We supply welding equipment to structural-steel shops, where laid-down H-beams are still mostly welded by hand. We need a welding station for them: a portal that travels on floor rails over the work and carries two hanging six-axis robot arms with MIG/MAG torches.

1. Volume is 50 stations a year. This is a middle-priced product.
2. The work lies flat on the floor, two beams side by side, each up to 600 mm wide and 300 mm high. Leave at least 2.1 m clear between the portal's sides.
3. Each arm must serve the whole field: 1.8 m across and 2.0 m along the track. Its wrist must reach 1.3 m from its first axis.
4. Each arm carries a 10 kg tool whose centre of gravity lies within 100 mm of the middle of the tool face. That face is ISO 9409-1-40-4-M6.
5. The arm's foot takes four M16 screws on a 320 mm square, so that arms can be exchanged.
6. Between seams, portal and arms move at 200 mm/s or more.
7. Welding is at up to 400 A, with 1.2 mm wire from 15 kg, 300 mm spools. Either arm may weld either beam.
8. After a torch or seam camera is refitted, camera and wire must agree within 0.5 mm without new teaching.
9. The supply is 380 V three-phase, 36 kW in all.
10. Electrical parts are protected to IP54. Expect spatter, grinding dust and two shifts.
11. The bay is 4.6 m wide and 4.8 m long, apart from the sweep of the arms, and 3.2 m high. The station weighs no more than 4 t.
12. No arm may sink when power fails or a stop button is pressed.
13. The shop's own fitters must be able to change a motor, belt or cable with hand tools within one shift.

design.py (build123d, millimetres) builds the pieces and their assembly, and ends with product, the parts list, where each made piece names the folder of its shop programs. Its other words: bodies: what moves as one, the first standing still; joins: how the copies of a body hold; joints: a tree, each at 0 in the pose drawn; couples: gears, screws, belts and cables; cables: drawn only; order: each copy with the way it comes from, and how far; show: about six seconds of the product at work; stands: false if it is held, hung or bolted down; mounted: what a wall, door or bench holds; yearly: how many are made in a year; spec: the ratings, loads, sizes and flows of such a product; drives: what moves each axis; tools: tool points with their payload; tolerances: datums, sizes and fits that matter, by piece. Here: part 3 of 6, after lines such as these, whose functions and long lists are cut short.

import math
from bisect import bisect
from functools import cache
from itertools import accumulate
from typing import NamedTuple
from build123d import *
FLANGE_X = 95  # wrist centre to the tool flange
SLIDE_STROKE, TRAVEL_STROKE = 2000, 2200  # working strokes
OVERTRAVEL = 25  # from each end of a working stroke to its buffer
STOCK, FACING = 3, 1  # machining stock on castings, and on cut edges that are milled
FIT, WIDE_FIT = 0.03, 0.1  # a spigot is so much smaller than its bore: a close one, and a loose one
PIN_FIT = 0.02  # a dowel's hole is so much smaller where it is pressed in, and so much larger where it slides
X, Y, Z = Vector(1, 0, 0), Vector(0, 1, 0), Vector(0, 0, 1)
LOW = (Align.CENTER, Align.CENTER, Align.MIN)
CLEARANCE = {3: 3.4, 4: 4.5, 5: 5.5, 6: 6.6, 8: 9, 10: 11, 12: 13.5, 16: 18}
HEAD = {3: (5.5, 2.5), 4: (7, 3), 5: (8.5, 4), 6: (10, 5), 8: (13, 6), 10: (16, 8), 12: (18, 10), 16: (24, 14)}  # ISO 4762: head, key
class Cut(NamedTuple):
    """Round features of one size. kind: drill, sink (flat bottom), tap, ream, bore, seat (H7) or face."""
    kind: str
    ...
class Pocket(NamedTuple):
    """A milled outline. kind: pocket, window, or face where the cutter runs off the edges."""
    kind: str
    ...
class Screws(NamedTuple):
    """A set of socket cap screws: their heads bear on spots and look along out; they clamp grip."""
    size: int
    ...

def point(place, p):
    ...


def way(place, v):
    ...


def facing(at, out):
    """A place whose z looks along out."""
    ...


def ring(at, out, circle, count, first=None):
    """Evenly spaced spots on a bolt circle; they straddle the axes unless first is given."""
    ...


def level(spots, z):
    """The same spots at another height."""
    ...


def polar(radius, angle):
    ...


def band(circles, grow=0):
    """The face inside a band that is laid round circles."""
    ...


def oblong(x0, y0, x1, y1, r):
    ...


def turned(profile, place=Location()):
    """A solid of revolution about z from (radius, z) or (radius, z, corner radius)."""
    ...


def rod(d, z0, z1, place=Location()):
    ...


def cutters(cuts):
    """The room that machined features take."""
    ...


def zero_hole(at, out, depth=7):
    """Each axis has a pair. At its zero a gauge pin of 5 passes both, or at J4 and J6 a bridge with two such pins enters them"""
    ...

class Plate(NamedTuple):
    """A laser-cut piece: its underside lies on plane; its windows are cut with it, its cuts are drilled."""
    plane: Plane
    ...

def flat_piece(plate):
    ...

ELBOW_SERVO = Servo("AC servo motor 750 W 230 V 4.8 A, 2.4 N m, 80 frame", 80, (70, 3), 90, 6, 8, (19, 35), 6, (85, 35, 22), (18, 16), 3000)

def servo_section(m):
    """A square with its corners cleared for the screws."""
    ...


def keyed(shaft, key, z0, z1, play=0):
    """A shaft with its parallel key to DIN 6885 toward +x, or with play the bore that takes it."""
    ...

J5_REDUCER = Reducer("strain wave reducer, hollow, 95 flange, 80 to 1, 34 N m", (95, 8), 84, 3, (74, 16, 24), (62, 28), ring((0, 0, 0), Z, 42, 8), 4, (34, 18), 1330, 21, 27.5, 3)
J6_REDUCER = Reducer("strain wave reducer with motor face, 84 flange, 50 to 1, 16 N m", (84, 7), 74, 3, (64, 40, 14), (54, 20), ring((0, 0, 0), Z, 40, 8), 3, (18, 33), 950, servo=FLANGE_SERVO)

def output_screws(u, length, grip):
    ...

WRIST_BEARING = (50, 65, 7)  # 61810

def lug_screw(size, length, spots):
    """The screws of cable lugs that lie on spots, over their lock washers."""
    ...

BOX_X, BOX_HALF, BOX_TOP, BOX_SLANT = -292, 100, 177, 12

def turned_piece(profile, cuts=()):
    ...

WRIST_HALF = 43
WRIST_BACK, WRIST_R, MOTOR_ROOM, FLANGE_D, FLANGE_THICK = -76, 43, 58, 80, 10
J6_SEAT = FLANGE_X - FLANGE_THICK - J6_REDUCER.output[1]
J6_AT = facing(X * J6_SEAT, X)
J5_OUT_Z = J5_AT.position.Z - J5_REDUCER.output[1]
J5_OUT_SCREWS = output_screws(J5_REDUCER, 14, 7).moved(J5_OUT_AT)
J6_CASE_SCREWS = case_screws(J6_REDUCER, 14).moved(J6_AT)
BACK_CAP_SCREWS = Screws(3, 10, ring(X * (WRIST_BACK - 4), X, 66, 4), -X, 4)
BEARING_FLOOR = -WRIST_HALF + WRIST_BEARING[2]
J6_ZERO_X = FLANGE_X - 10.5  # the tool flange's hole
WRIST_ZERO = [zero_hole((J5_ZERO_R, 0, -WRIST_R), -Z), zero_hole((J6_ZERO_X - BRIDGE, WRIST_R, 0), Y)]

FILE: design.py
WRIST_CUTS = [
    *[Cut("face", [Z * side * (WRIST_HALF + STOCK)], Z * side, 96, STOCK) for side in (1, -1)],
    Cut("seat", [Z * WRIST_HALF], Z, J5_REDUCER.output[0], WRIST_HALF - J5_OUT_Z, lead=0.5),
    Cut("seat", [Z * -WRIST_HALF], -Z, WRIST_BEARING[1] - FIT, WRIST_BEARING[2], lead=0.5),  # N7
    Cut("bore", [Z * BEARING_FLOOR], -Z, WRIST_BEARING[1] - 4, 2),
    Cut("bore", [Z * (BEARING_FLOOR + 2)], -Z, 51, 24),
    *J5_OUT_SCREWS.holes(sink=J5_OUT_Z - J5_OUT_SCREWS.grip - BEARING_FLOOR - 2),
    Cut("face", [X * (J6_SEAT + STOCK + 1)], X, 2 * WRIST_R + 6, STOCK + 1, free=MOTOR_ROOM - 2),
    Cut("seat", [X * J6_SEAT], X, J6_REDUCER.body[0], J6_REDUCER.body[1] + 1, free=MOTOR_ROOM - 2, lead=0.5),
    *J6_CASE_SCREWS.taps(),
    Cut("face", [X * (WRIST_BACK - STOCK - 1)], -X, 2 * WRIST_R, STOCK + 1, free=MOTOR_ROOM - 2),
    Cut("seat", [X * WRIST_BACK], -X, MOTOR_ROOM + 1, 5, free=MOTOR_ROOM - 2),
    *BACK_CAP_SCREWS.taps()]


def wrist_skin():
    with BuildPart() as skin:
        add(turned([(0, WRIST_BACK - STOCK), (38, WRIST_BACK - STOCK), (40, -30), (41, 30), (WRIST_R, 48), (WRIST_R, J6_SEAT + STOCK), (0, J6_SEAT + STOCK)], facing((0, 0, 0), X)))
        add(turned([(0, -WRIST_HALF - STOCK), (44, -WRIST_HALF - STOCK), (47, 0), (44, WRIST_HALF + STOCK), (0, WRIST_HALF + STOCK)]))
    return skin.part


def wrist_room():
    r = MOTOR_ROOM / 2 - 1
    return turned([(0, WRIST_BACK - 30), (r - 2, WRIST_BACK - 27), (r, WRIST_BACK - STOCK), (r, J6_SEAT + STOCK), (r - 2, J6_SEAT + 27), (0, J6_SEAT + 30)], facing((0, 0, 0), X))


def make_wrist_housing():
    with BuildPart() as housing:
        add(wrist_skin())
        add([wrist_room(), *cutters(WRIST_CUTS + WRIST_ZERO)], mode=Mode.SUBTRACT)
    return housing.part


BACK_CAP_AT = facing(X * WRIST_BACK, -X)
BACK_CAP_PROFILE = [(0, 0), (27, 0), (27, -3), (MOTOR_ROOM / 2, -3), ((MOTOR_ROOM + 1 - 2 * FIT) / 2, -2.5), ((MOTOR_ROOM + 1 - 2 * FIT) / 2, 0), (38, 0), (38, 3), (37, 4), (0, 4)]
BACK_CAP_CUTS = BACK_CAP_SCREWS.moved(BACK_CAP_AT.inverse()).holes()
# The tool face is ISO 9409-1-40-4-M6; the flange's own z = 0 is that face.
TOOL_RIM = (50, 6)  # diameter and length; behind it the flange is wide enough for J6's gauge hole
FLANGE_AT = facing(X * FLANGE_X, X)
FLANGE_PROFILE = [(12.5, -FLANGE_THICK), (J6_REDUCER.output[0] / 2, -FLANGE_THICK), (J6_REDUCER.output[0] / 2, -FLANGE_THICK - 4.5), (J6_REDUCER.output[0] / 2 + 0.5, -FLANGE_THICK - 5),
                  (FLANGE_D / 2, -FLANGE_THICK - 5), (FLANGE_D / 2, -TOOL_RIM[1] - 1), (FLANGE_D / 2 - 1, -TOOL_RIM[1]), ((TOOL_RIM[0] - FIT) / 2, -TOOL_RIM[1]),
                  ((TOOL_RIM[0] - FIT) / 2, -0.5), (TOOL_RIM[0] / 2 - 0.5, 0), (13, 0), (12.5, -0.5)]
J6_OUT_SCREWS = output_screws(J6_REDUCER, 12, 6).moved(FLANGE_AT.inverse() * J6_AT)
TOOL_SCREWS = Screws(6, 20, ring((0, 0, 12), Z, 40, 4), Z, 12)
TOOL_PIN = Vector(20, 0, 0)
FLANGE_CUTS = [*J6_OUT_SCREWS.holes(sink=4), *TOOL_SCREWS.taps(through=FLANGE_THICK), Cut("ream", [TOOL_PIN], Z, 6, FLANGE_THICK + 0.5)]
# A tool's spigot and its pin go in at once, so recess and pin hole are held to close positions from the tool face and the seat on the reducer.
FLANGE_TOLERANCES = {"general": "ISO 2768-mK", "datums": [Y * (TOOL_RIM[0] / 2 - 5), Vector(0, J6_REDUCER.output[0] / 2, -FLANGE_THICK - 2)],
                     "features": [{"at": p - Z * FLANGE_THICK / 2, "size": "H7", "position": zone} for p, zone in ((Vector(), 0.025), (TOOL_PIN, 0.02))]}
FLANGE_ZERO = [zero_hole((FLANGE_D / 2, 0, J6_ZERO_X - FLANGE_X), X)]


def make_back_cap():
    return turned_piece(BACK_CAP_PROFILE, BACK_CAP_CUTS)


def make_tool_flange():
    return turned_piece(FLANGE_PROFILE, FLANGE_CUTS + FLANGE_ZERO)


# ---------------------------------------------------------------- torch, in the wrist's axes
SENSOR_D, SENSOR_LENGTH, HOLDER_THICK, CLAMP_THICK = 70, 62, 20, 15
HOLDER_X = FLANGE_X + SENSOR_LENGTH
TORCH_LEAN, NECK_BEND, NECK_LENGTH, NOZZLE_LENGTH, TORCH_BODY, TORCH_SEAT, TORCH_BOOT = 20, 25, 168, 92, 110, 36, 48
TORCH_AT = Plane((310, -112, 0), x_dir=polar(1, TORCH_LEAN + 90), z_dir=polar(1, TORCH_LEAN)).location  # the clamp's back, z toward the neck
HOLDER_SCREWS = [Screws(6, grip + 10, [(HOLDER_X + grip, y, 0)], X, grip) for y, grip in ((13, 10), (-13, 50))]
CLAMP_SCREWS = Screws(5, 25, [(x, 0, CLAMP_THICK) for x in (51, 69)], Z, CLAMP_THICK)

PINCH_SCREW = Screws(4, 20, [(-TORCH_SEAT / 2 - 17, 10, CLAMP_THICK / 2)], Y, 11)
SLIT, TORCH_KEY = 2, 5  # the key clocks the bent neck
CAMERA = (238, -46, 310, 38, 48)  # x0, y0, x1, y1, thickness
CAMERA_FOOT = (218, -47, 250, -22, 12)  # likewise; it reaches behind the body, so that the pins stand 50 apart
SPATTER_SHIELD = [(386, -8, 1.5), (305, -46, 1.5)]
CAMERA_SCREWS = Screws(5, 30, [(x, y, -HOLDER_THICK / 2) for x, y in ((245, -28), (262, -40))], -Z, HOLDER_THICK)
# Both of the holder's seats are milled, and a round and a diamond pin pressed into it locate each of sensor, clamp and camera: refitted, camera and wire agree within 0.4
TORCH_DOWEL, TORCH_DOWEL_SEAT = (5, 16), 10
HOLDER_PINS = {"sensor": ([Vector(HOLDER_X, y, 0) for y in (-25, 25)], -X), "clamp": ([point(TORCH_AT, (x, 0, 0)) for x in (40, 80)], way(TORCH_AT, Z)),
               "camera": ([Vector(x, y, HOLDER_THICK / 2) for x, y in ((271, -27), (223, -41))], Z)}
PIN_SEATS = {joint: Cut("ream", spots, out, TORCH_DOWEL[0] - PIN_FIT, TORCH_DOWEL_SEAT + 0.5) for joint, (spots, out) in HOLDER_PINS.items()}
PIN_HOLES = {joint: Cut("ream", [point(at, p) for p in HOLDER_PINS[joint][0]], way(at, -HOLDER_PINS[joint][1]), TORCH_DOWEL[0] + PIN_FIT, TORCH_DOWEL[1] - TORCH_DOWEL_SEAT + 1)
             for joint, at in (("sensor", FLANGE_AT.inverse()), ("clamp", TORCH_AT.inverse()), ("camera", Location()))}
HOLDER_END = [point(TORCH_AT, (x, 0, FACING - 2)) for x in (30, 95)]
HOLDER_SEATS = [Pocket("face", Plane(at).offset(FACING), oblong(x0, -HOLDER_THICK, x1, HOLDER_THICK, 1), FACING) for at, x0, x1 in ((facing(X * HOLDER_X, -X), -40, 40), (TORCH_AT, 20, 105))]
HOLDER = Plate(Plane.XY.offset(-HOLDER_THICK / 2), [(HOLDER_X + 2 - FACING, -30, 2), (198, -50, 20), (232, -128, -58), *[(p.X, p.Y, 2) for p in HOLDER_END], (222, -15, -6),
                                                      (205, -12, 10), (HOLDER_X + 16, 4, -6), (HOLDER_X + 8, 30, 2), (HOLDER_X + 2 - FACING, 30, 2)], HOLDER_THICK,
               [Cut("drill", [(198, -50, HOLDER_THICK / 2)], Z, 16, HOLDER_THICK + 0.5), *HOLDER_SEATS, *PIN_SEATS.values(), *CAMERA_SCREWS.holes(),
                *HOLDER_SCREWS[0].holes(), *HOLDER_SCREWS[1].holes(sink=11), *CLAMP_SCREWS.moved(TORCH_AT).taps()])
CLAMP = Plate(Plane.XY, [(66, -19, -10), (84, -5, 4), (84, 5, 4), (66, 19, -10), (0, 0, 27), (-29, 14, -4), (-40, 8, 2), (-40, -8, 2), (-29, -14, -4), (0, 0, 27)], CLAMP_THICK,
              [Cut("seat", [Z * CLAMP_THICK], Z, TORCH_SEAT, CLAMP_THICK + 0.5, lead=0.5), *CLAMP_SCREWS.holes(), *PINCH_SCREW.holes(), *PINCH_SCREW.taps(through=9),
               Cut("ream", level(PIN_HOLES["clamp"].spots, CLAMP_THICK), Z, PIN_HOLES["clamp"].d, CLAMP_THICK + 0.5)])
SENSOR_CUTS = [*TOOL_SCREWS.holes(sink=SENSOR_LENGTH - 12), Cut("ream", [TOOL_PIN], -Z, 6 + PIN_FIT, 6.5), PIN_HOLES["sensor"], *[cut for screws in HOLDER_SCREWS for cut in screws.moved(FLANGE_AT.inverse()).taps()]]
CAMERA_CUTS = [*CAMERA_SCREWS.taps(), PIN_HOLES["camera"]]


def make_shock_sensor():
    r = SENSOR_D / 2
    with BuildPart() as sensor:
        add(turned([(0, -4), (12.48, -4), (12.48, 0), (r, 0), (r, 38), (r - 2, 39), (r - 2, 43), (r, 44), (r, SENSOR_LENGTH, 2), (0, SENSOR_LENGTH)]))
        add(rod(12, r - 2, r + 6, facing((0, 0, 20), -X)))  # socket of the stop contact
        add(turned([(0, r - 2), (5, r - 2), (5, r + 3, 2), (2, r + 3), (2, r + 1), (0, r + 1)], facing((0, 0, 24), polar(1, 70))))  # head of the screw that sets its release
        add(cutters(SENSOR_CUTS), mode=Mode.SUBTRACT)
    return sensor.part


def make_torch_holder():
    return flat_piece(HOLDER)


def make_torch_clamp():
    with BuildPart() as clamp:
        add(flat_piece(CLAMP))
        add(keyed(TORCH_SEAT - FIT, TORCH_KEY, 0, CLAMP_THICK, FIT), mode=Mode.SUBTRACT)
        with Locations((-TORCH_SEAT / 2 - 12, 0, 0)):
            Box(28, SLIT, CLAMP_THICK, align=LOW, mode=Mode.SUBTRACT)
    return clamp.part


def make_torch_body():
    with BuildPart() as handle:
        add(turned([(0, -TORCH_BODY), (22, -TORCH_BODY), (25, 4 - TORCH_BODY), (25, 14 - TORCH_BODY), (23, 15 - TORCH_BODY), (24.5, -60), (23, -58), (24.5, -56), (24.5, -14), (21, 0),
                    ((TORCH_SEAT - FIT) / 2, 0), ((TORCH_SEAT - FIT) / 2, CLAMP_THICK + 8, 2), (0, CLAMP_THICK + 8)]))
        add([keyed(TORCH_SEAT - FIT, TORCH_KEY, 0, CLAMP_THICK), turned([(20, 3 - TORCH_BODY), (27, 3 - TORCH_BODY, 1), (27, 13 - TORCH_BODY, 1), (20, 13 - TORCH_BODY)])])  # key, and the hose's clamp ring
        ribs = [(23 - k / 3 - k % 2, -k * TORCH_BOOT / 8) for k in range(9)]
        add(turned([(0, 0), *ribs, (0, -TORCH_BOOT)], Pos(0, 0, -TORCH_BODY)))  # the boot that keeps the hose from kinking
    return handle.part


def make_torch_neck():
    knee, start = Vector(0, 0, NECK_LENGTH + CLAMP_THICK), Vector(0, 0, CLAMP_THICK + 8)
    with BuildPart() as neck:
        with BuildLine():
            FilletPolyline(start, knee, knee + way(Rot(0, NECK_BEND, 0), Z * 26), radius=70)
        with BuildSketch(Plane(start)):
            Circle(9.5)
        sweep()
    return neck.part


def make_torch_nozzle():
    with BuildPart() as nozzle:
        add(turned([(0, 26), (14, 26), (14, 40), (13, 41), (13, 74), (10, NOZZLE_LENGTH), (8, NOZZLE_LENGTH), (10, 60), (3.5, 60), (3, NOZZLE_LENGTH - 2), (0.6, NOZZLE_LENGTH - 2),
                    (0.6, NOZZLE_LENGTH + 12), (0, NOZZLE_LENGTH + 12)], Pos(0, 0, NECK_LENGTH + CLAMP_THICK) * Rot(0, NECK_BEND, 0)))
    return nozzle.part


def make_seam_camera():
    with BuildPart() as camera:
        extrude(band(oblong(*CAMERA[:4], 3)).moved(Pos(0, 0, HOLDER_THICK / 2)), CAMERA[4], dir=Z)
        extrude(band(oblong(*CAMERA_FOOT[:4], 3)).moved(Pos(0, 0, HOLDER_THICK / 2)), CAMERA_FOOT[4], dir=Z)
        extrude(band(SPATTER_SHIELD).moved(Pos(0, 0, HOLDER_THICK / 2)), CAMERA[4], dir=Z)
        middle = (HOLDER_THICK + CAMERA[4]) / 2
        add([rod(d, -2, 0, facing((CAMERA[2], y, middle), X)) for y, d in ((5, 22), (27, 12))], mode=Mode.SUBTRACT)  # lens and laser windows
        add(cutters(CAMERA_CUTS), mode=Mode.SUBTRACT)
    return camera.part


# ---------------------------------------------------------------- guides and rack drives
RAIL_W, RAIL_H, RAIL_PITCH, CARRIAGE = 34, 29, 80, (112, 70, 48)  # size 35 profile rail; its carriage's length, width and top
CARRIAGE_HOLES, RAIL_SINK = 50, 12
TRACK_RAIL, BEAM_RAIL, TRACK_RACK, BEAM_RACK = 3680, 2480, 3200, 2200
RACK_SIZE, RACK_PITCH_LINE, RACK_HOLES, RACK_PINION_R = 24, 10, 200, 25  # module 2, 25 teeth; the pitch line from the rack's middle
DRIVE_OFFSET = RACK_PITCH_LINE + RACK_PINION_R
TABLE = 25  # travel plates and slide plates
# Rails, racks and carriages lie on pads that are milled and ground in one plane once the weldment is straightened and stress-relieved
WELD_STOCK = 4.5  # at least, on every seat of a weldment; the grinder takes the last PAD_STOCK of it
PAD, PAD_STOCK, DATUM_BAR = 5.5, 0.5, (11.5, 10)  # the bar's ground side is the shoulder of the lower rail
TABLE_TOP = CARRIAGE[2] + PAD + TABLE
SEAT_PAD = 4.5  # the pads that both ends of a column are bolted to
# Each gearbox is sunk through its plate onto an adapter, so the pinion meshes 21 beyond the nose with its taper roller bearings. At the peak of 5000 N
# that bends the shaft with 112 N m (107 MPa), at the rated 1730 N with 39 N m
DRIVE_FRAME, DRIVE_NOSE, DRIVE_SHAFT = 90, (70, 18), (22, 48)  # diameters, and lengths from the flange
DRIVE_Z, ADAPTER, RACK_PINION_HUB = TABLE_TOP - TABLE, (160, 100, 12), (40, 10)
DRIVE_SOCKET = Vector(56, 0, DRIVE_Z + 210)
STOP_BLOCK, BUFFER, BUFFER_Z = (100, 80, 102), (80, 40, 12, 30), 62  # length, width, height; diameter, length, thread, stud
STOP_SCREWS = Screws(12, 110, [(x, y, STOP_BLOCK[2] - 7) for x in (20, 80) for y in (-28, 28)], Z, STOP_BLOCK[2] - 7)
BUFFER_AT = facing((0, 0, BUFFER_Z), -X)
STOP_CUTS = [*STOP_SCREWS.holes(sink=7), Cut("tap", [BUFFER_AT.position], -X, BUFFER[2], BUFFER[3] + 4, pilot=5)]
# Just past each end of the working stroke a dog comes under the limit switch; its edge is also the axis's home.
DOG, DOG_TRIP, SWITCH, SWITCH_GAP = (70, 25, 25), 5, (18, 70), 3  # length, width, height; past the stroke; thread, length
SWITCH_PLUG = Z * (DOG[2] + SWITCH_GAP + SWITCH[1])
DOG_SCREWS = Screws(6, 30, [(x, 0, DOG[2] - 7) for x in (-20, 20)], Z, DOG[2] - 7)
DOG_CUTS = DOG_SCREWS.holes(sink=7)
CARRIAGE_SCREWS = Screws(8, 40, ring((0, 0, TABLE_TOP), Z, CARRIAGE_HOLES * math.sqrt(2), 4), Z, PAD + TABLE)
DRIVE_SCREWS = Screws(6, 20, ring((0, 0, DRIVE_Z + 10), Z, 100, 4), Z, 10)
ADAPTER_SCREWS = Screws(10, 35, [(x, y, TABLE_TOP) for x in (-66, 66) for y in (-35, 35)], Z, TABLE)
DRIVE_ADAPTER = Plate(Plane.XY.offset(DRIVE_Z - ADAPTER[2]), oblong(-ADAPTER[0] / 2, -ADAPTER[1] / 2, ADAPTER[0] / 2, ADAPTER[1] / 2, 8), ADAPTER[2],
                      [Cut("seat", [Z * DRIVE_Z], Z, DRIVE_NOSE[0], ADAPTER[2] + 0.5, lead=0.5), *DRIVE_SCREWS.taps(through=ADAPTER[2]), *ADAPTER_SCREWS.taps(through=ADAPTER[2])])


def in_a_row(length, pitch):
    count = round(length / pitch)
    return [(k - (count - 1) / 2) * pitch for k in range(count)]


def rail_screws(length, pad=0):
    return Screws(8, 35 if pad else 30, [(x, 0, RAIL_H - RAIL_SINK) for x in in_a_row(length, RAIL_PITCH)], Z, RAIL_H - RAIL_SINK + pad)


def rack_screws(length, pad=0):
    """The pinion's backlash is set in their holes."""
    return Screws(6, 35 if pad else 30, [(x, -3, RACK_SIZE - 7) for x in in_a_row(length, RACK_HOLES)], Z, RACK_SIZE - 7 + pad)


def dog_places(stroke):
    return [Pos(side * (stroke / 2 + DOG_TRIP + DOG[0] / 2), 0) for side in (-1, 1)]


def switch_tap(at, out):
    return Cut("tap", [at], out, SWITCH[0], TABLE, fine=1)


def drive_window(x, y):
    half = DRIVE_FRAME / 2 + 3
    return oblong(x - half, y - half, x + half, y + half, 8)


def guide_pad(length, y0, y1, screws):
    """Its ground face lies on z = 0."""
    return Plate(Plane.XY.offset(-PAD), oblong(-length / 2, y0, length / 2, y1, 2), PAD, [Cut("drill", [(*tuple(p)[:2], 0) for p in screws.spots], Z, CLEARANCE[screws.size], PAD)])


RAIL_PAD = guide_pad(BEAM_RAIL, -RAIL_W / 2, RAIL_W / 2 + 4, rail_screws(BEAM_RAIL))
RACK_PAD = guide_pad(BEAM_RACK, -RACK_SIZE / 2 - 6, RACK_SIZE / 2, rack_screws(BEAM_RACK))
CARRIAGE_PAD = guide_pad(90, -40, 40, CARRIAGE_SCREWS)
CARRIAGE_PAD_AT = facing(Z * CARRIAGE[2], -Z)


def make_rail_pad():
    return flat_piece(RAIL_PAD)


def make_rack_pad():
    return flat_piece(RACK_PAD)


def make_carriage_pad():
    return flat_piece(CARRIAGE_PAD)


def sawn_bar(size, cuts=()):
    """Along x, lying on z = 0."""
    with BuildPart() as bar:
        Box(*size, align=LOW)
        if cuts:
            add(cutters(cuts), mode=Mode.SUBTRACT)
    return bar.part


def make_datum_bar():
    return sawn_bar((BEAM_RAIL, *DATUM_BAR))


def make_switch_dog():
    return sawn_bar(DOG, DOG_CUTS)


def make_limit_switch():
    with BuildPart() as switch:  # z = 0 is the face that its dogs stand on
        add(turned([(0, 0), (SWITCH[0] / 2, 0), (SWITCH[0] / 2, SWITCH[1] - 10), (6, SWITCH[1] - 10), (6, SWITCH[1]), (0, SWITCH[1])], Pos(0, 0, DOG[2] + SWITCH_GAP)))
    return switch.part


def rail_section(play=0):
    half = [(RAIL_W / 2, 0), (RAIL_W / 2, 9), (12.5, 13), (12.5, 18), (RAIL_W / 2, 22), (RAIL_W / 2, RAIL_H - 3), (14, RAIL_H)]
    half = [(y + play, z + play * (z > 24)) for y, z in half]
    return Plane.YZ * Face(Wire.make_polygon(half + [(-y, z) for y, z in half[::-1]]))


def make_rail(length):
    with BuildPart() as rail:
        extrude(rail_section(), length / 2, dir=X, both=True)
        add(cutters(rail_screws(length).holes(sink=RAIL_SINK)), mode=Mode.SUBTRACT)
    return rail.part


def make_carriage():
    with BuildPart() as carriage:
        with Locations((0, 0, 7.5)):
            Box(CARRIAGE[0] - 32, CARRIAGE[1], CARRIAGE[2] - 7.5, align=LOW)
            Box(CARRIAGE[0], CARRIAGE[1] - 2, CARRIAGE[2] - 9, align=LOW)  # end caps
        extrude(rail_section(0.05), CARRIAGE[0], dir=X, both=True, mode=Mode.SUBTRACT)
        add(cutters(CARRIAGE_SCREWS.taps()), mode=Mode.SUBTRACT)
    return carriage.part


def make_rack(length):
    with BuildPart() as rack:  # drawn to its pitch line
        with Locations((0, (RACK_PITCH_LINE - RACK_SIZE / 2) / 2, 0)):
            Box(length, RACK_SIZE / 2 + RACK_PITCH_LINE, RACK_SIZE, align=LOW)
        add(cutters(rack_screws(length).holes(sink=7)), mode=Mode.SUBTRACT)
    return rack.part


SHAFT_END, HUB_TOP = DRIVE_Z - DRIVE_SHAFT[1], RACK_SIZE + RACK_PINION_HUB[1]
RACK_PINION_SET_SCREW = Cut("tap", [(0, RACK_PINION_HUB[0] / 2, (RACK_SIZE + HUB_TOP) / 2)], Y, 6, (RACK_PINION_HUB[0] - DRIVE_SHAFT[0]) / 2 + 1)


def make_rack_pinion():
    with BuildPart() as pinion:  # drawn to its pitch circle
        add([rod(2 * RACK_PINION_R - 0.2, 5, RACK_SIZE), rod(RACK_PINION_HUB[0], RACK_SIZE, HUB_TOP)])
        add([keyed(DRIVE_SHAFT[0], 6, 0, HUB_TOP, 0.02), *cutters([RACK_PINION_SET_SCREW])], mode=Mode.SUBTRACT)
    return pinion.part


def make_drive_adapter():
    return flat_piece(DRIVE_ADAPTER)


def make_drive_case():
    flange, gearbox, motor, nose = DRIVE_SCREWS.grip, 105, 250, DRIVE_Z - DRIVE_NOSE[1]
    with BuildPart() as case:
        with BuildSketch(Plane.XY.offset(DRIVE_Z)):
            RectangleRounded(DRIVE_FRAME, DRIVE_FRAME, 6)
            with PolarLocations(50, 4, 45):
                Circle(CLEARANCE[6] / 2, mode=Mode.SUBTRACT)
        extrude(amount=flange)
        add([rod(DRIVE_NOSE[0] - FIT, nose, DRIVE_Z), rod(84, DRIVE_Z + flange, DRIVE_Z + gearbox)])
        extrude(servo_section(ELBOW_SERVO).moved(Pos(0, 0, DRIVE_Z + gearbox)), motor - gearbox, dir=Z)
        add(rod(18, -18, 0, facing(DRIVE_SOCKET, X)))
        add([rod(DRIVE_SHAFT[0] + 0.1, nose, DRIVE_Z), rod(50, nose + 4, DRIVE_Z + 30)], mode=Mode.SUBTRACT)
    return case.part


def make_drive_shaft():
    with BuildPart() as shaft:
        add([keyed(DRIVE_SHAFT[0], 6, SHAFT_END, HUB_TOP), rod(DRIVE_SHAFT[0], HUB_TOP, DRIVE_Z)])
        add(rod(49.9, DRIVE_Z - DRIVE_NOSE[1] + 4.05, DRIVE_Z + 29.95))  # its bearings
    return shaft.part


def make_stop_block():
    with BuildPart() as block:
        Box(*STOP_BLOCK, align=(Align.MIN, Align.CENTER, Align.MIN))
        add(cutters(STOP_CUTS), mode=Mode.SUBTRACT)
    return block.part


# ---------------------------------------------------------------- energy chains: the fixed end at the origin, the chain toward -x
CHAIN_ROOM, CHAIN_END, TRACK_CHAIN_R, BEAM_CHAIN_R = (100, 32), (60, 130, 50), 200, 175  # inside; an end bracket's length, width and height; bend radii
TROUGH_X, TROUGH_SHEET, TROUGH_BEND = (-1280, 80), 2, 2
TROUGH_SCREWS = Screws(8, 10, [(x, y, TROUGH_SHEET) for x in (TROUGH_X[0] + 20, TROUGH_X[1] - 20) for y in (-40, 40)], Z, TROUGH_SHEET)
FIXED_END_AT = Pos(0, 0, TROUGH_SHEET)
FIXED_END_SCREWS = [Screws(6, 12, [(x, side * (CHAIN_END[1] / 2 + TROUGH_SHEET), CHAIN_END[2] / 2) for x in (-18, 18)], Y * side, TROUGH_SHEET) for side in (-1, 1)]
MOVING_END_SCREWS = Screws(6, 60, [(0, y, CHAIN_END[2]) for y in (-57, 57)], Z, CHAIN_END[2])
CHAIN_END_CUTS = [*MOVING_END_SCREWS.holes(), *[cut for screws in FIXED_END_SCREWS for cut in screws.taps(through=(CHAIN_END[1] - CHAIN_ROOM[0]) / 2)]]
TROUGH_CUTS = [cut for screws in FIXED_END_SCREWS for cut in screws.moved(FIXED_END_AT).holes()]
# The tow arm stands up from its two screws and reaches toward +y; it takes a chain's end lengthwise or across.
TOW_W, TOW_THICK, TOW_BEND, TOW_RISE, TOW_REACH, TOW_FOOT = 136, 8, 10, 310, 240, 12
TOW_SEATS = [Pos(0, TOW_REACH, TOW_RISE) * Rot(0, 0, a) for a in (0, -90)]
TOW_SCREWS = {side: Screws(8, 25, [(x, TOW_THICK * (side > 0), 0) for x in (-45, 45)], Y * side, TOW_THICK) for side in (-1, 1)}
TOW_CUTS = [*TOW_SCREWS[-1].holes(), *[cut for at in TOW_SEATS for cut in MOVING_END_SCREWS.moved(at).taps(through=TOW_THICK)]]


def make_chain_end():
    with BuildPart() as bracket:
        Box(*CHAIN_END, align=LOW)
        chamfer(bracket.edges().filter_by(Axis.X), 2)
        with Locations((0, 0, CHAIN_END[2] / 2)):
            Box(CHAIN_END[0], *CHAIN_ROOM, mode=Mode.SUBTRACT)
        add(cutters(CHAIN_END_CUTS), mode=Mode.SUBTRACT)
    return bracket.part


def make_chain_trough():
    inside = oblong(-CHAIN_END[1] / 2, TROUGH_SHEET, CHAIN_END[1] / 2, 2 * CHAIN_END[2], TROUGH_BEND)
    with BuildPart() as trough:
        extrude(Plane.YZ.offset(TROUGH_X[0]) * (band(inside, TROUGH_SHEET) - band(inside)), TROUGH_X[1] - TROUGH_X[0], dir=X)
        split(bisect_by=Plane.XY.offset(CHAIN_END[2]), keep=Keep.BOTTOM)
        add(cutters(TROUGH_SCREWS.holes() + TROUGH_CUTS), mode=Mode.SUBTRACT)
    return trough.part


def make_tow_arm():
    inside = oblong(TOW_THICK, -TOW_RISE, 2 * TOW_REACH, TOW_RISE - TOW_THICK, TOW_BEND)
    with BuildPart() as arm:
        extrude(Plane.YZ * (band(inside, TOW_THICK) - band(inside)), TOW_W / 2, dir=X, both=True)
        with Locations((0, 0, -TOW_FOOT)):
            Box(TOW_W, 2 * TOW_REACH + TOW_W, 2 * TOW_RISE, align=LOW, mode=Mode.INTERSECT)
        add(cutters(TOW_CUTS), mode=Mode.SUBTRACT)
    return arm.part


# ---------------------------------------------------------------- track and columns: origin on the floor under the right column, x outward
OPENING, COLUMN_W, COLUMN_D, COLUMN_H, COLUMN_WALL, COLUMN_BEND = 2550, 190, 600, 1680, 10, 12  # the height is from travel plate to beam
COLUMN_X = (OPENING + COLUMN_W) / 2
# Each track is five beds, as long as the mill allows; they are lined up by their shoulders, levelled on jack screws and grouted
BED_THICK, BED_LENGTH, BEDS, BED_Y, BED_X, BED_SEAT, GROUT = 20, 800, 5, 200, (-70, 245), 3, 10
BED_TOP = GROUT + BED_THICK
SEAT_Z = BED_TOP - BED_SEAT
FOOT_Z = SEAT_Z + TABLE_TOP
# Both faces of the portal's four joints are milled and ground after welding: a column's ends parallel within 0.02 across their width, the beam's two pads in one plane,
# a travel plate's pad parallel to those of its carriages. That rolls a carriage by 0.3 mrad at most, of the 0.5 that it allows
FOOT_PLATE_THICK, FOOT_PLATE_HALF, CAP_THICK, PAD_INSET = 30 - PAD_STOCK, (118, 520), 20 - PAD_STOCK, 8
COLUMN_Z = FOOT_Z + SEAT_PAD + FOOT_PLATE_THICK
BEAM_Z = FOOT_Z + COLUMN_H
CAP_Z = BEAM_Z - SEAT_PAD
PANEL_SHEET, PANEL_SEAM, LIP, POST = 2, 1155, 60, (60, 10)
INNER_FACE = PANEL_SHEET - COLUMN_W / 2
SHELL_H = CAP_Z - CAP_THICK - COLUMN_Z
TRACK_RACK_X, TRACK_CARRIAGE_Y = 142, 205
ALONG_TRACK = Rot(0, 0, -90)
TRACK_RAIL_AT = Pos(0, 0, SEAT_Z) * ALONG_TRACK
TRACK_RACK_AT = Pos(TRACK_RACK_X, 0, SEAT_Z) * ALONG_TRACK
TRAVEL_DRIVE_AT = Pos(TRACK_RACK_X + DRIVE_OFFSET, 0, SEAT_Z)
TRAVEL_CARRIAGES = [Pos(0, y, SEAT_Z) * ALONG_TRACK for y in (-TRACK_CARRIAGE_Y, TRACK_CARRIAGE_Y)]
TABLE_ENDS = (-FOOT_PLATE_HALF[1], 2 * BED_Y + FOOT_PLATE_HALF[1])
TRACK_STOPS = [Rot(0, 0, a) * Pos((TABLE_ENDS[1] - TABLE_ENDS[0] + TRAVEL_STROKE) / 2 + OVERTRAVEL + BUFFER[1], 0, BED_TOP) for a in (-90, 90)]
TRAVEL_SWITCH = Vector(58, BED_Y, BED_TOP)  # inside the column
TRACK_DOGS = [Pos(TRAVEL_SWITCH.X, 0, BED_TOP) * ALONG_TRACK * at for at in dog_places(TRAVEL_STROKE)]
ANCHORS = Screws(16, BED_TOP, [(x, y, BED_TOP) for x in (-51, 223) for y in (-250, 250)], Z, BED_TOP)
JACKS = Cut("tap", [(x, 0.8 * y, z) for x, y, z in ANCHORS.spots], Z, 12, BED_THICK)
COLUMN_SCREWS = Screws(16, 55, [(x, side * y, COLUMN_Z) for side in (-1, 1) for x in (-80, 62) for y in (390, 490)], Z, FOOT_PLATE_THICK + SEAT_PAD)
BEAM_SCREWS = Screws(12, 40, [(x, y, CAP_Z - CAP_THICK) for x in (-45, 45) for y in (-200, -90, 90, 200)], -Z, CAP_THICK + SEAT_PAD)
# A round and a diamond pin in each cap square the beam. The feet stay loose in their holes until the portal has run the track and found the rails' gauge;
# then they are tightened, reamed with their travel plates and pinned
CAP_PINS, FOOT_PINS = [Vector(-45, y, CAP_Z) for y in (-145, 145)], [Vector(-45, y, FOOT_Z) for y in (-440, 440)]
LOCATING_PIN, PIN_PROUD, FOOT_PIN = (12, 40), 16, (12, 55)
CABINET, CABINET_LEGS, CABINET_AT = (550, 560, 965), 212, Vector(400, -550, FOOT_Z)
CABINET_SCREWS = Screws(12, 30, [(x, y, 8) for x in (-160, 160) for y in (-250, 250)], Z, 8)
WELDER, STAND_H, STAND_TUBE, SHELF_THICK, STAND_AT = (300, 560, 630), 540, 40, 8, Vector(120, 730, FOOT_Z)
STAND_SCREWS = Screws(10, 25, [(x, y, SHELF_THICK) for x in (-70, 70) for y in (-110, 110)], Z, SHELF_THICK)
WELDER_SCREWS = Screws(10, 25, STAND_SCREWS.under(SHELF_THICK + SHELF_THICK), -Z, SHELF_THICK)
WELDER_Y = -90  # its middle, from the stand's
WELDER_TURNS = {turn: Pos(0, WELDER_Y) * Rot(0, 0, turn) * Pos(0, -WELDER_Y) for turn in (0, 180)}  # its sockets look into the portal
WELDING_SOCKETS = [Vector(-WELDER[0] / 2 - 25, WELDER_Y - 100, z) for z in (425, 365)]
STAND_LEGS = [(x, y) for x in (-120, 120) for y in (-155, 155)]
STAND_RAIL, STAND_RAIL_Z = (2 * STAND_LEGS[-1][1] - STAND_TUBE, 8, 50), (85, 410)
CABINET_BACK = CABINET_AT.Y + CABINET[1] / 2
TRACK_TOW = Vector(CABINET_AT.X, CABINET_BACK + 10, FOOT_Z - TABLE / 2)  # on the travel plate's edge
# The leads go through the box on each column and its wall, rise inside it, and pass its cap and the beam's floor
COLUMN_BOXES, COLUMN_BOX_W, COLUMN_BOX_Z = {"right": (90, 1420), "left": (195, 1370)}, 500, 950  # depth and top
COLUMN_BOX_SCREWS = Screws(8, 12, [(COLUMN_W / 2 + 3, side * (COLUMN_BOX_W / 2 + 13), COLUMN_BOX_Z + z) for side in (-1, 1) for z in (40, 300)], X, 3)
WAY_Y, WAY_HALF, WAY_Z = (-225, -65), 28, 1100
LEAD_WAY = oblong(-WAY_HALF, WAY_Y[0], WAY_HALF, WAY_Y[1], 12)
BATTEN, BATTEN_Z, BATTEN_SCREW_Y = (COLUMN_D / 2 - LIP - POST[0] / 2, 40, 10), (180, 375), 100  # tie the post to the lips behind the panels' screws
BATTEN_Y = (POST[0] + BATTEN[0]) / 2
BATTEN_PLACES = [Plane((INNER_FACE, side * BATTEN_Y, z), x_dir=Y * side, z_dir=X).location for side in (-1, 1) for z in BATTEN_Z]
BATTEN_SCREWS = Screws(4, 10, [(INNER_FACE - PANEL_SHEET, side * BATTEN_SCREW_Y, z) for side in (-1, 1) for z in BATTEN_Z], -X, PANEL_SHEET)
BATTEN_CUTS = [Cut("tap", [(BATTEN_SCREW_Y - BATTEN_Y, 0, 0)], -Z, BATTEN_SCREWS.size, BATTEN[2])]
PORTAL_EARTH = Vector(190, -150, FOOT_Z)
PORTAL_EARTH_SCREW = lug_screw(6, 10, [PORTAL_EARTH])


def on_its_bed(at):
    return Pos(0, -BED_LENGTH * round(at.position.Y / BED_LENGTH)) * at


BED_SEATS = [Pocket("pocket", Plane.XY.offset(BED_TOP), oblong(x - w / 2, -BED_LENGTH / 2 - 15, x + w / 2 + 3, BED_LENGTH / 2 + 15, 11), BED_SEAT) for x, w in ((0, RAIL_W), (TRACK_RACK_X, RACK_SIZE))]
# Any bed can take the stops and the dogs.
TRACK_BED = Plate(Plane.XY.offset(GROUT), oblong(BED_X[0], 0.5 - BED_LENGTH / 2, BED_X[1], BED_LENGTH / 2 - 0.5, 3), BED_THICK,
                  [Cut("drill", ANCHORS.spots, Z, CLEARANCE[ANCHORS.size], BED_THICK + 0.5), JACKS, *BED_SEATS,
                   *[cut for screws in (rail_screws(BED_LENGTH).moved(TRACK_RAIL_AT), rack_screws(BED_LENGTH).moved(TRACK_RACK_AT)) for cut in screws.taps(through=BED_THICK - BED_SEAT)],
                   *[cut for screws, places in ((STOP_SCREWS, TRACK_STOPS), (DOG_SCREWS, TRACK_DOGS)) for at in places for cut in screws.moved(on_its_bed(at)).taps(through=BED_THICK)]])
GROUT_BED = Plate(Plane.XY, oblong(BED_X[0], -BEDS * BED_LENGTH / 2, BED_X[1], BEDS * BED_LENGTH / 2, 3), GROUT,
                  [Cut("drill", [(x, y + middle, GROUT) for x, y, _ in spots for middle in in_a_row(BEDS * BED_LENGTH, BED_LENGTH)], Z, d, GROUT) for spots, d in ((ANCHORS.spots, ANCHORS.size + 1), (JACKS.spots, JACKS.d + 1))])
# One travel plate serves both sides: the left one lies upside down.
TRAVEL_PLATE = Plate(Plane.XY.offset(FOOT_Z - TABLE), [(-108, TABLE_ENDS[0] + 10, 10), (110, TABLE_ENDS[0] - 20, -20), (140, -830, 10), (670, -830, 10), (670, TRACK_TOW.Y - 10, 10), (305, TRACK_TOW.Y + 50, -50),
                                                        (245, TABLE_ENDS[1] - 10, 10), (-108, TABLE_ENDS[1] - 10, 10)], TABLE,
                     [*COLUMN_SCREWS.taps(through=TABLE), *[cut for at in TRAVEL_CARRIAGES for cut in CARRIAGE_SCREWS.moved(at).holes()],
                      *ADAPTER_SCREWS.moved(TRAVEL_DRIVE_AT * ALONG_TRACK).holes(), *CABINET_SCREWS.moved(Pos(CABINET_AT)).taps(through=TABLE),
                      *STAND_SCREWS.moved(Pos(STAND_AT)).taps(through=TABLE), *PORTAL_EARTH_SCREW.taps(through=TABLE),
                      *TOW_SCREWS[1].moved(Pos(TRACK_TOW)).taps(), switch_tap((TRAVEL_SWITCH.X, TRAVEL_SWITCH.Y, FOOT_Z), Z),
                      Cut("ream", FOOT_PINS, Z, FOOT_PIN[0] - PIN_FIT, TABLE + 0.5)], [drive_window(TRAVEL_DRIVE_AT.position.X, 0)])
FOOT_PLATE = Plate(Plane.XY.offset(FOOT_Z + SEAT_PAD), oblong(-FOOT_PLATE_HALF[0], -FOOT_PLATE_HALF[1], FOOT_PLATE_HALF[0], FOOT_PLATE_HALF[1], 5), FOOT_PLATE_THICK,
                   [*COLUMN_SCREWS.holes(), Cut("ream", level(FOOT_PINS, COLUMN_Z), Z, FOOT_PIN[0] - PIN_FIT, FOOT_PLATE_THICK + 0.5)], [oblong(-72, -265, 72, 265, 20)])
COLUMN_SECTION = oblong(INNER_FACE, -COLUMN_D / 2, COLUMN_W / 2, COLUMN_D / 2, COLUMN_BEND + COLUMN_WALL)
CAP_EYES = Cut("tap", [(0, y, CAP_Z) for y in (-258, 258)], Z, 16, CAP_THICK)  # for eye bolts while the column is set up
COLUMN_CAP = Plate(Plane.XY.offset(CAP_Z - CAP_THICK), COLUMN_SECTION, CAP_THICK, [*BEAM_SCREWS.holes(), CAP_EYES, Cut("ream", CAP_PINS, Z, LOCATING_PIN[0] - PIN_FIT, CAP_THICK + 0.5)], [LEAD_WAY])


def seat_pad(end, top, screws, pins, pin_hole):
    """The pad that meets a column's end plate; it is set in for its weld."""
    return Plate(Plane.XY.offset(top - SEAT_PAD), [(x - math.copysign(PAD_INSET, x), y - math.copysign(PAD_INSET, y), r) for x, y, r in end.outline], SEAT_PAD,
                 [Cut("drill", level(screws.spots, top), Z, CLEARANCE[screws.size] + 2, SEAT_PAD), Cut("ream", level(pins, top), Z, pin_hole, SEAT_PAD + 0.5)], end.windows)


FOOT_PAD = seat_pad(FOOT_PLATE, FOOT_Z + SEAT_PAD, COLUMN_SCREWS, FOOT_PINS, FOOT_PIN[0] - PIN_FIT)
BEAM_PAD = seat_pad(COLUMN_CAP, BEAM_Z, BEAM_SCREWS, CAP_PINS, LOCATING_PIN[0] + FIT)
GUSSET_THICK = 30
COLUMN_GUSSET = Plate(Plane.YZ.offset(-GUSSET_THICK / 2), [(1, 1, 1), (194, 1, 1), (192, 30, 3), (28, 307, 3), (1, 309, 1)], GUSSET_THICK)
PANEL_W, PANEL_HEIGHTS = COLUMN_D / 2 - 34, (PANEL_SEAM - 12, SHELL_H - PANEL_SEAM - 10)
PANEL_PLACES = [[Plane((INNER_FACE, side * (PANEL_W / 2 + 2), COLUMN_Z + z), x_dir=-Y, z_dir=-X).location for side in (-1, 1)]
            for z in (PANEL_SEAM - 3 - PANEL_HEIGHTS[0] / 2, PANEL_SEAM + 3 + PANEL_HEIGHTS[1] / 2)]
PANEL_FIXINGS = [Screws(4, 10, [(x, y, PANEL_SHEET) for x in (14 - PANEL_W / 2, PANEL_W / 2 - 14) for y in (25 - h / 2, h / 2 - 25)], Z, PANEL_SHEET) for h in PANEL_HEIGHTS]
BATTEN_HOLES = BATTEN_SCREWS._replace(spots=BATTEN_SCREWS.spots[2:]).moved(PANEL_PLACES[0][1].inverse()).holes()
PANELS = [Plate(Plane.XY, oblong(-PANEL_W / 2, -h / 2, PANEL_W / 2, h / 2, 3), PANEL_SHEET, fixing.holes() + more) for h, fixing, more in zip(PANEL_HEIGHTS, PANEL_FIXINGS, (BATTEN_HOLES, []))]
PANEL_SIDES = (Pos(0, 0, PANEL_SHEET) * Rot(0, 180, 0), Location())  # one of each pair is turned over
SEAM_STRIP = (PANEL_HEIGHTS[0] - 40, 12, 6)  # tacked to one of the lower panels, it covers the gap between them
SEAM_STRIP_AT = Plane((INNER_FACE - PANEL_SHEET, 0, PANEL_PLACES[0][0].position.Z), x_dir=Z, z_dir=-X).location
PANEL_TAPS = [p for fixing, places in zip(PANEL_FIXINGS, PANEL_PLACES) for at in places for p in fixing.moved(at).under(PANEL_SHEET)]
COLUMN_SEAM = COLUMN_Z + PANEL_SEAM
LIP_TAPS = [p for p in PANEL_TAPS if abs(p.Y) > POST[0]]
COLUMN_CUTS = [Cut("tap", [p for p in LIP_TAPS if p.Z < COLUMN_SEAM], -X, 4, COLUMN_WALL), *COLUMN_BOX_SCREWS.taps(through=COLUMN_WALL)]
HEAD_CUTS = [Cut("tap", [p for p in LIP_TAPS if p.Z > COLUMN_SEAM], -X, 4, COLUMN_WALL)]
WALL_WAY = Pocket("window", Plane.YZ.offset(COLUMN_W / 2), oblong(WAY_Y[0], WAY_Z - WAY_HALF, WAY_Y[1], WAY_Z + WAY_HALF, 12), COLUMN_WALL)
POST_CUTS = [Cut("tap", [p for p in PANEL_TAPS if abs(p.Y) < POST[0]], -X, 4, POST[1])]
STAND_SHELF = Plate(Plane.XY, oblong(-150, -185, 150, 185, 8), SHELF_THICK, STAND_SCREWS.holes())
CABINET_CUTS = CABINET_SCREWS.holes()
WELDER_CUTS = [cut for at in WELDER_TURNS.values() for cut in WELDER_SCREWS.moved(at).taps()]
FAN_SPOTS = [(y, CABINET_LEGS + z) for y in (-170, 110) for z in (530, 868)]
TOWER_AT = Vector(COLUMN_W / 2 + COLUMN_BOXES["left"][0] - 38, COLUMN_BOX_W / 2 - 40, COLUMN_BOXES["left"][1])
PENDANT, PENDANT_AT, CRADLE_WALL = (290, 55, 210), Pos(0, -CABINET[1] / 2 - 32, CABINET_LEGS + 520), 3  # put away on the right cabinet


def make_track_bed():
    return flat_piece(TRACK_BED)


def make_grout():
    return flat_piece(GROUT_BED)


def make_floor_anchor(screws):
    d = screws.size
    with BuildPart() as anchor:  # only what stands above the floor
        add([rod(d, -screws.grip, d + 1), rod(2 * d - 2, 0, 2)])
        with BuildSketch():
            RegularPolygon(HEAD[d][0] / 2, 6, major_radius=False)
        extrude(amount=d)
    return anchor.part


def make_travel_plate():
    return flat_piece(TRAVEL_PLATE)


def make_foot_plate():
    return flat_piece(FOOT_PLATE)


def make_foot_pad():
    return flat_piece(FOOT_PAD)


def make_beam_pad():
    return flat_piece(BEAM_PAD)


def make_column_cap():
    return flat_piece(COLUMN_CAP)


def make_column_gusset():
    return flat_piece(COLUMN_GUSSET)


def make_lower_panel():
    return flat_piece(PANELS[0])


def make_upper_panel():
    return flat_piece(PANELS[1])


def column_length(z0, z1, cuts):
    with BuildPart() as shell:
        with BuildSketch(Plane.XY.offset(z0)):
            add(band(COLUMN_SECTION))
            add(band(COLUMN_SECTION, -COLUMN_WALL), mode=Mode.SUBTRACT)
            with Locations((INNER_FACE, 0)):
                Rectangle(3 * COLUMN_WALL, COLUMN_D - 2 * LIP, mode=Mode.SUBTRACT)
        extrude(amount=z1 - z0)
        add(cutters(cuts), mode=Mode.SUBTRACT)
    return shell.part


def make_column_shell():
    return column_length(COLUMN_Z, COLUMN_SEAM, [*COLUMN_CUTS, WALL_WAY])


def make_column_head():
    return column_length(COLUMN_SEAM, COLUMN_Z + SHELL_H, HEAD_CUTS)


def make_seam_strip():
    return sawn_bar(SEAM_STRIP)


def make_column_batten():
    return sawn_bar(BATTEN, BATTEN_CUTS)


def make_column_box(hand):
    depth, top = COLUMN_BOXES[hand]
    with BuildPart() as box:  # its terminals and glands are left out
        with Locations((COLUMN_W / 2, 0, COLUMN_BOX_Z)):
            Box(depth, COLUMN_BOX_W, top - COLUMN_BOX_Z, align=(Align.MIN, Align.CENTER, Align.MIN))
        fillet(box.faces().sort_by(Axis.X)[-1].edges(), 3)
        with Locations(*COLUMN_BOX_SCREWS.under(COLUMN_BOX_SCREWS.grip / 2)):
            Box(COLUMN_BOX_SCREWS.grip, 28, 40)
        add(cutters(COLUMN_BOX_SCREWS.holes()), mode=Mode.SUBTRACT)
    return box.part


def make_stand_rail():
    return sawn_bar(STAND_RAIL)


def make_column_post():
    with BuildPart() as post:
        with Locations((INNER_FACE + POST[1] / 2, 0, COLUMN_Z)):
            Box(POST[1], POST[0], SHELL_H, align=LOW)
        add(cutters(POST_CUTS), mode=Mode.SUBTRACT)
    return post.part


def make_stand_shelf():
    return flat_piece(STAND_SHELF)


LEG_WALL, LEG_CORNER, LEG_LENGTH = 3, 4, STAND_H - 2 * SHELF_THICK
LEG_CUTS = [Cut("drill", [(STAND_TUBE / 2, 0, 30)], X, 4, LEG_WALL + 0.5)]  # vent


def make_stand_leg():
    with BuildPart() as leg:
        with BuildSketch():
            RectangleRounded(STAND_TUBE, STAND_TUBE, LEG_CORNER)
            offset(amount=-LEG_WALL, mode=Mode.SUBTRACT)
        extrude(amount=LEG_LENGTH)
        add(cutters(LEG_CUTS), mode=Mode.SUBTRACT)
    return leg.part

def make_cabinet():
    """Its fans and vents look toward -x; the controller inside is left out."""
    w, d, h = CABINET
    with BuildPart() as cabinet:
        with Locations((0, 0, CABINET_LEGS)):
            Box(w, d, h, align=LOW)
        fillet(cabinet.edges().filter_by(Axis.Z), 8)
        with GridLocations(0, 440, 1, 2):
            Box(w - 60, 100, CABINET_SCREWS.grip, align=LOW)
        with GridLocations(w - 120, 420, 2, 2):
            Box(50, 50, CABINET_LEGS, align=LOW)
        with BuildSketch(Plane.YZ.offset(-w / 2)):
            with Locations((0, CABINET_LEGS + 685)):
                with GridLocations(30, 0, 17, 1):
                    Rectangle(18, 54)
            with Locations(*FAN_SPOTS):
                Circle(60)
        extrude(amount=12, mode=Mode.SUBTRACT)
        with Locations((w / 2 + 10, 0, CABINET_LEGS + 15)):
            Box(20, d - 30, h - 30, align=LOW)  # door
        add(turned([(0, 0), (34, 0), (32, 3), (12, 3), (10, 6), (0, 6)], facing((-w / 2, (FAN_SPOTS[1][0] + FAN_SPOTS[3][0]) / 2, FAN_SPOTS[1][1]), -X)))  # round cover
        add(cutters(CABINET_CUTS), mode=Mode.SUBTRACT)
    return cabinet.part


def make_pendant_cradle():
    w, d, h = PENDANT
    with BuildPart() as cradle:
        with Locations((0, 0, -CRADLE_WALL)):
            Box(w + 3 * CRADLE_WALL, d + 3 * CRADLE_WALL, h / 3, align=LOW)
        Box(w + CRADLE_WALL, d + CRADLE_WALL, h, align=LOW, mode=Mode.SUBTRACT)
    return cradle.part


def make_teach_pendant():
    w, d, h = PENDANT
    with BuildPart() as pendant:
        Box(w, d, h, align=LOW)
        fillet(pendant.edges().filter_by(Axis.Y), 30)
        with Locations((-25, -d / 2, h / 2 + 20)):
            Box(180, 4, 110, mode=Mode.SUBTRACT)  # screen
        add(turned([(0, 0), (10, 0), (10, 8), (16, 8), (16, 18, 4), (0, 18)], facing((w / 2 - 40, -d / 2, h - 40), -Y)))  # stop button
        with Locations((-w / 2, 0, h / 2 + 20)):
            Box(12, 24, 80)  # enabling switch
    return pendant.part


def make_fan_guard():
    with BuildPart() as guard:
        with BuildSketch():
            for r in (62, 48, 34):
                Circle(r)
                Circle(r - 4, mode=Mode.SUBTRACT)
            Circle(18)
            with PolarLocations(0, 2, 45, 180):
                Rectangle(150, 5)
        extrude(amount=3)
        with PolarLocations(74, 4, 45):
            Cylinder(5, 6, align=LOW)  # screw heads
    return guard.part


def make_stop_button():
    with BuildPart() as button:
        add(turned([(0, 0), (30, 0), (30, 2), (14, 2), (14, 18), (20, 18), (20, 30, 6), (0, 32)]))
    return button.part


def make_signal_tower():
    with BuildPart() as tower:
        add(turned([(0, 0), (35, 0), (35, 10), (14, 30), (11, 30), (11, 280), (30, 290), (30, 445, 5), (0, 445)]))
        add([turned([(29, z), (31, z), (31, z + 2), (29, z + 2)]) for z in (330, 368, 406)], mode=Mode.SUBTRACT)
    return tower.part


def make_welding_set():
    w, d, h = WELDER
    with BuildPart() as welder:
        with Locations((0, WELDER_Y, 0)):
            Box(w, d, h, align=LOW)
        fillet(welder.edges().filter_by(Axis.Y).group_by(Axis.Z)[-1], 15)
        with Locations(*[(x, -40, 200 + 25 * k) for x in (-w / 2, w / 2) for k in range(6)]):
            Box(10, 260, 10, mode=Mode.SUBTRACT)  # louvres
        with Locations((-w / 2, WELDER_Y, h - 95)):
            Box(8, d - 80, 120, mode=Mode.SUBTRACT)  # control panel
        add([rod(26, -4, 14, facing((-w / 2, WELDER_Y + y, z), -X)) for y, z in ((-110, h - 65), (-110, h - 125), (-130, 300), (-130, 240))])  # knobs and control sockets
        add([rod(36, -25, 0, facing(p, -X)) for p in WELDING_SOCKETS])
        add(cutters(WELDER_CUTS), mode=Mode.SUBTRACT)
    return welder.part


# ---------------------------------------------------------------- crossbeam and slides: origin in the middle of the beam's underside, the slide toward -y
BEAM_LENGTH, BEAM_H, BEAM_WALL, BEAM_TOP, LEDGE = OPENING + 2 * COLUMN_W, 400, 15, 8, 40
RAIL_Z, RACK_Z, SLIDE_HALF, SLIDE_CARRIAGE_X = (52, 340), 192, 240, 145
BEAM_FACE = Plane((0, -COLUMN_D / 2, 0), x_dir=X, z_dir=-Y).location  # its y is the height
BEAM_RAILS = [BEAM_FACE * Pos(0, z, PAD) for z in RAIL_Z]
BEAM_RACK_AT = BEAM_FACE * Pos(0, RACK_Z, PAD)
DATUM_BAR_AT = BEAM_FACE * Pos(0, RAIL_Z[0] - (RAIL_W + DATUM_BAR[0]) / 2)
BEAM_STOPS = [BEAM_FACE * Pos(0, 115) * Rot(0, 0, a) * Pos(SLIDE_STROKE / 2 + OVERTRAVEL + SLIDE_HALF + BUFFER[1], 0) for a in (0, 180)]
SLIDE_SWITCH_AT = BEAM_FACE * Pos(-120, 130)
BEAM_DOGS = [SLIDE_SWITCH_AT * at for at in dog_places(SLIDE_STROKE)]
SLIDE_CARRIAGES = [at * Pos(x, 0) for at in BEAM_RAILS for x in (-SLIDE_CARRIAGE_X, SLIDE_CARRIAGE_X)]
SLIDE_DRIVE_AT = BEAM_RACK_AT * Pos(0, DRIVE_OFFSET)
ARM_Y, MOUNT_Z, SHELF_Y, SLIDE_GUSSET_THICK = -570, -35, -785, 15
SHELF = TABLE - PAD_STOCK  # the arm's seat is milled and ground after welding, square to the carriages' pads
SLIDE_FACE = -COLUMN_D / 2 - PAD - TABLE_TOP
BASE_AT = Pos(0, ARM_Y, MOUNT_Z) * Rot(0, 180, 0)
FEEDER_AT = Pos(-20, -696, MOUNT_Z + SHELF)
SPOOL_D, SPOOL_W, SPOOL, SPOOL_HUB, SPOOL_STUD = 300, 100, Vector(-35, 0, 165), 50, (16, 20)  # 15 kg of wire on a D300 spool to ISO 544, which comes off away from the beam
SPOOL_AT = facing(SPOOL - Y * SPOOL_W / 2, -Y)  # its outer face
FEED_UNIT, FEED_INLET, TORCH_SOCKET = (96, SPOOL_W, 180), Vector(172, 0, 130), (46, 22)  # the rolls stand upright and push straight into the hose
FEED_OUTLET = FEED_INLET + Z * (FEED_UNIT[2] + TORCH_SOCKET[1])
FEEDER_CUTS = [Cut("tap", [SPOOL_AT.position], -Y, SPOOL_STUD[0], SPOOL_STUD[1] + 4)]
MAST_AT, MAST_H, MAST_JIB, MAST_STUD = Pos(218, -764, MOUNT_Z + SHELF) * Rot(0, 0, 155), 1080, 315, (16, 20)  # carries the torch hose's loop
BALANCER_EYE = Vector(MAST_JIB, 0, MAST_H - 130)
FEEDER_SCREWS = Screws(8, 20, [(x, y, 6) for x in (-90, 90) for y in (-72, 72)], Z, 6)
JUNCTION_SCREWS = Screws(6, 20, [(x, SLIDE_FACE - 5, BEAM_H - 40) for x in (-70, 70)], -Y, 5)
JUNCTION = (-90, -420, BEAM_H + 2, 90, -270, BEAM_H + 92)
DIAPHRAGM_X = (-BEAM_LENGTH / 2 + 14, -450, 450, BEAM_LENGTH / 2 - 14)
BEAM_ENDS = [Rot(0, 0, a) * Pos(COLUMN_X, 0, -BEAM_Z) for a in (0, 180)]

LIFTING_EAR = (1380, BEAM_H + 40, 35)  # takes a shackle
BEAM_FLOOR = Plate(Plane.XY, [(-BEAM_LENGTH / 2 + 3, 3 - COLUMN_D / 2, 3), (-OPENING / 2 - 5, -COLUMN_D / 2 - 10, -10), (10 - OPENING / 2, 5 - COLUMN_D / 2 - LEDGE, 5),
                              (OPENING / 2 - 10, 5 - COLUMN_D / 2 - LEDGE, 5), (OPENING / 2 + 5, -COLUMN_D / 2 - 10, -10), (BEAM_LENGTH / 2 - 3, 3 - COLUMN_D / 2, 3),
                              *[(side * (BEAM_LENGTH / 2 - 3), -3, 3) for side in (1, -1)]], BEAM_WALL,
                   [Cut("tap", [p for at in BEAM_ENDS for p in BEAM_SCREWS.moved(at).under(BEAM_SCREWS.grip) if p.Y < 0], -Z, BEAM_SCREWS.size, BEAM_WALL),
                    Cut("ream", [point(at, p) for at, p in zip(BEAM_ENDS, level(CAP_PINS, BEAM_Z))], -Z, LOCATING_PIN[0] + FIT, BEAM_WALL + 0.5)], [[(x + COLUMN_X, y, r) for x, y, r in LEAD_WAY]])
WEB_END = [(BEAM_LENGTH / 2 - 1, BEAM_WALL + 1, 1), (BEAM_LENGTH / 2 - 1, BEAM_H - 1, 1), (LIFTING_EAR[0] + 55, BEAM_H + 10, -10), LIFTING_EAR, (LIFTING_EAR[0] - 55, BEAM_H + 10, -10)]
BEAM_WEB = Plate(Plane(BEAM_FACE).offset(-BEAM_WALL), WEB_END + [(-x, y, r) for x, y, r in WEB_END[::-1]], BEAM_WALL,
                 [Cut("drill", [point(BEAM_FACE, (side * LIFTING_EAR[0], LIFTING_EAR[1])) for side in (-1, 1)], -Y, 26, BEAM_WALL),
                  *[cut for screws, places in ((rail_screws(BEAM_RAIL, PAD), BEAM_RAILS), (rack_screws(BEAM_RACK, PAD), [BEAM_RACK_AT]), (STOP_SCREWS, BEAM_STOPS), (DOG_SCREWS, BEAM_DOGS))
                    for at in places for cut in screws.moved(at).taps(through=BEAM_WALL)]])
BEAM_INSIDE = COLUMN_D / 2 - BEAM_WALL
BEAM_LIP = (OPENING - 40, 8, 30)  # stiffens the rear edge of the beam's floor
BEAM_LIP_AT = Pos(0, (COLUMN_D + BEAM_LIP[1]) / 2, -BEAM_LIP[2])
DIAPHRAGM_TOP, ROOF_Z = BEAM_H - 2 * BEAM_TOP, BEAM_H - BEAM_TOP
SLIDE_TOW = Vector(-170, SLIDE_FACE - TOW_THICK, ROOF_Z + TROUGH_SHEET + 2 * BEAM_CHAIN_R - TOW_RISE)
BEAM_TROUGH = Vector(SLIDE_TOW.X, SLIDE_TOW.Y + TOW_REACH, ROOF_Z)
WELDING_D, GAS_D, MAINS_D, LINK_D = 22, 12, 28, 16
BEAM_LEADS = [(WELDING_D, -38), (GAS_D, -18), (24, 6), (20, 38)]  # and the trunks for power and for signals: diameter, place across the chain
ENTRY, ENTRY_AT = (56, 160, 20), Pos(COLUMN_X, BEAM_TROUGH.Y, ROOF_Z)  # grips them where they leave the roof
ENTRY_SCREWS = Screws(6, 30, [(0, y, ENTRY[2]) for y in (-70, 70)], Z, ENTRY[2])
BEAM_ROOF = Plate(Plane.XY.offset(DIAPHRAGM_TOP), oblong(-BEAM_LENGTH / 2, -BEAM_INSIDE, BEAM_LENGTH / 2, BEAM_INSIDE, 1), BEAM_TOP,
                  [cut for a in (0, 180) for screws, at in ((TROUGH_SCREWS, Pos(BEAM_TROUGH)), (ENTRY_SCREWS, ENTRY_AT)) for cut in screws.moved(Rot(0, 0, a) * at).taps(through=BEAM_TOP)],
                  [[(x + side * COLUMN_X, y + side * BEAM_TROUGH.Y, r) for x, y, r in oblong(-20, -58, 20, 58, 8)] for side in (-1, 1)])
HAND_HOLE = oblong(-100, 90, 100, 210, 30)  # the link between the cabinets is drawn in through these
DIAPHRAGM = Plate(Plane.YZ.offset(-BEAM_TOP / 2), oblong(-BEAM_INSIDE, BEAM_WALL, BEAM_INSIDE, DIAPHRAGM_TOP, 15), BEAM_TOP, windows=[HAND_HOLE])
SLIDE_PLATE = Plate(Plane(BEAM_FACE).offset(PAD + TABLE_TOP - TABLE), [(SLIDE_HALF - 3, MOUNT_Z + 8, 3), (SLIDE_HALF - 10, BEAM_H - 20, 10), (-90, BEAM_H, -10), (-110, SLIDE_TOW.Z + 10, 10),
                                                                       (10 - SLIDE_HALF, SLIDE_TOW.Z + 10, 10), (3 - SLIDE_HALF, MOUNT_Z + 8, 3)], TABLE,
                    [*[cut for at in SLIDE_CARRIAGES for cut in CARRIAGE_SCREWS.moved(at).holes()], *ADAPTER_SCREWS.moved(SLIDE_DRIVE_AT).holes(), *JUNCTION_SCREWS.taps(through=TABLE),
                     *TOW_SCREWS[-1].moved(Pos(SLIDE_TOW)).taps(through=TABLE), switch_tap(point(SLIDE_SWITCH_AT, Z * (PAD + TABLE_TOP)), -Y)],
                    [drive_window(0, RACK_Z + DRIVE_OFFSET)])
SHELF_TONGUE = [(SLIDE_HALF + 10, ARM_Y - BOX_HALF - 14, -10), (-BOX_X - 6, ARM_Y - BOX_HALF + 6, 10), (-BOX_X - 6, ARM_Y + BOX_HALF - 6, 10), (SLIDE_HALF + 10, ARM_Y + BOX_HALF + 14, -10)]  # shuts the connector box
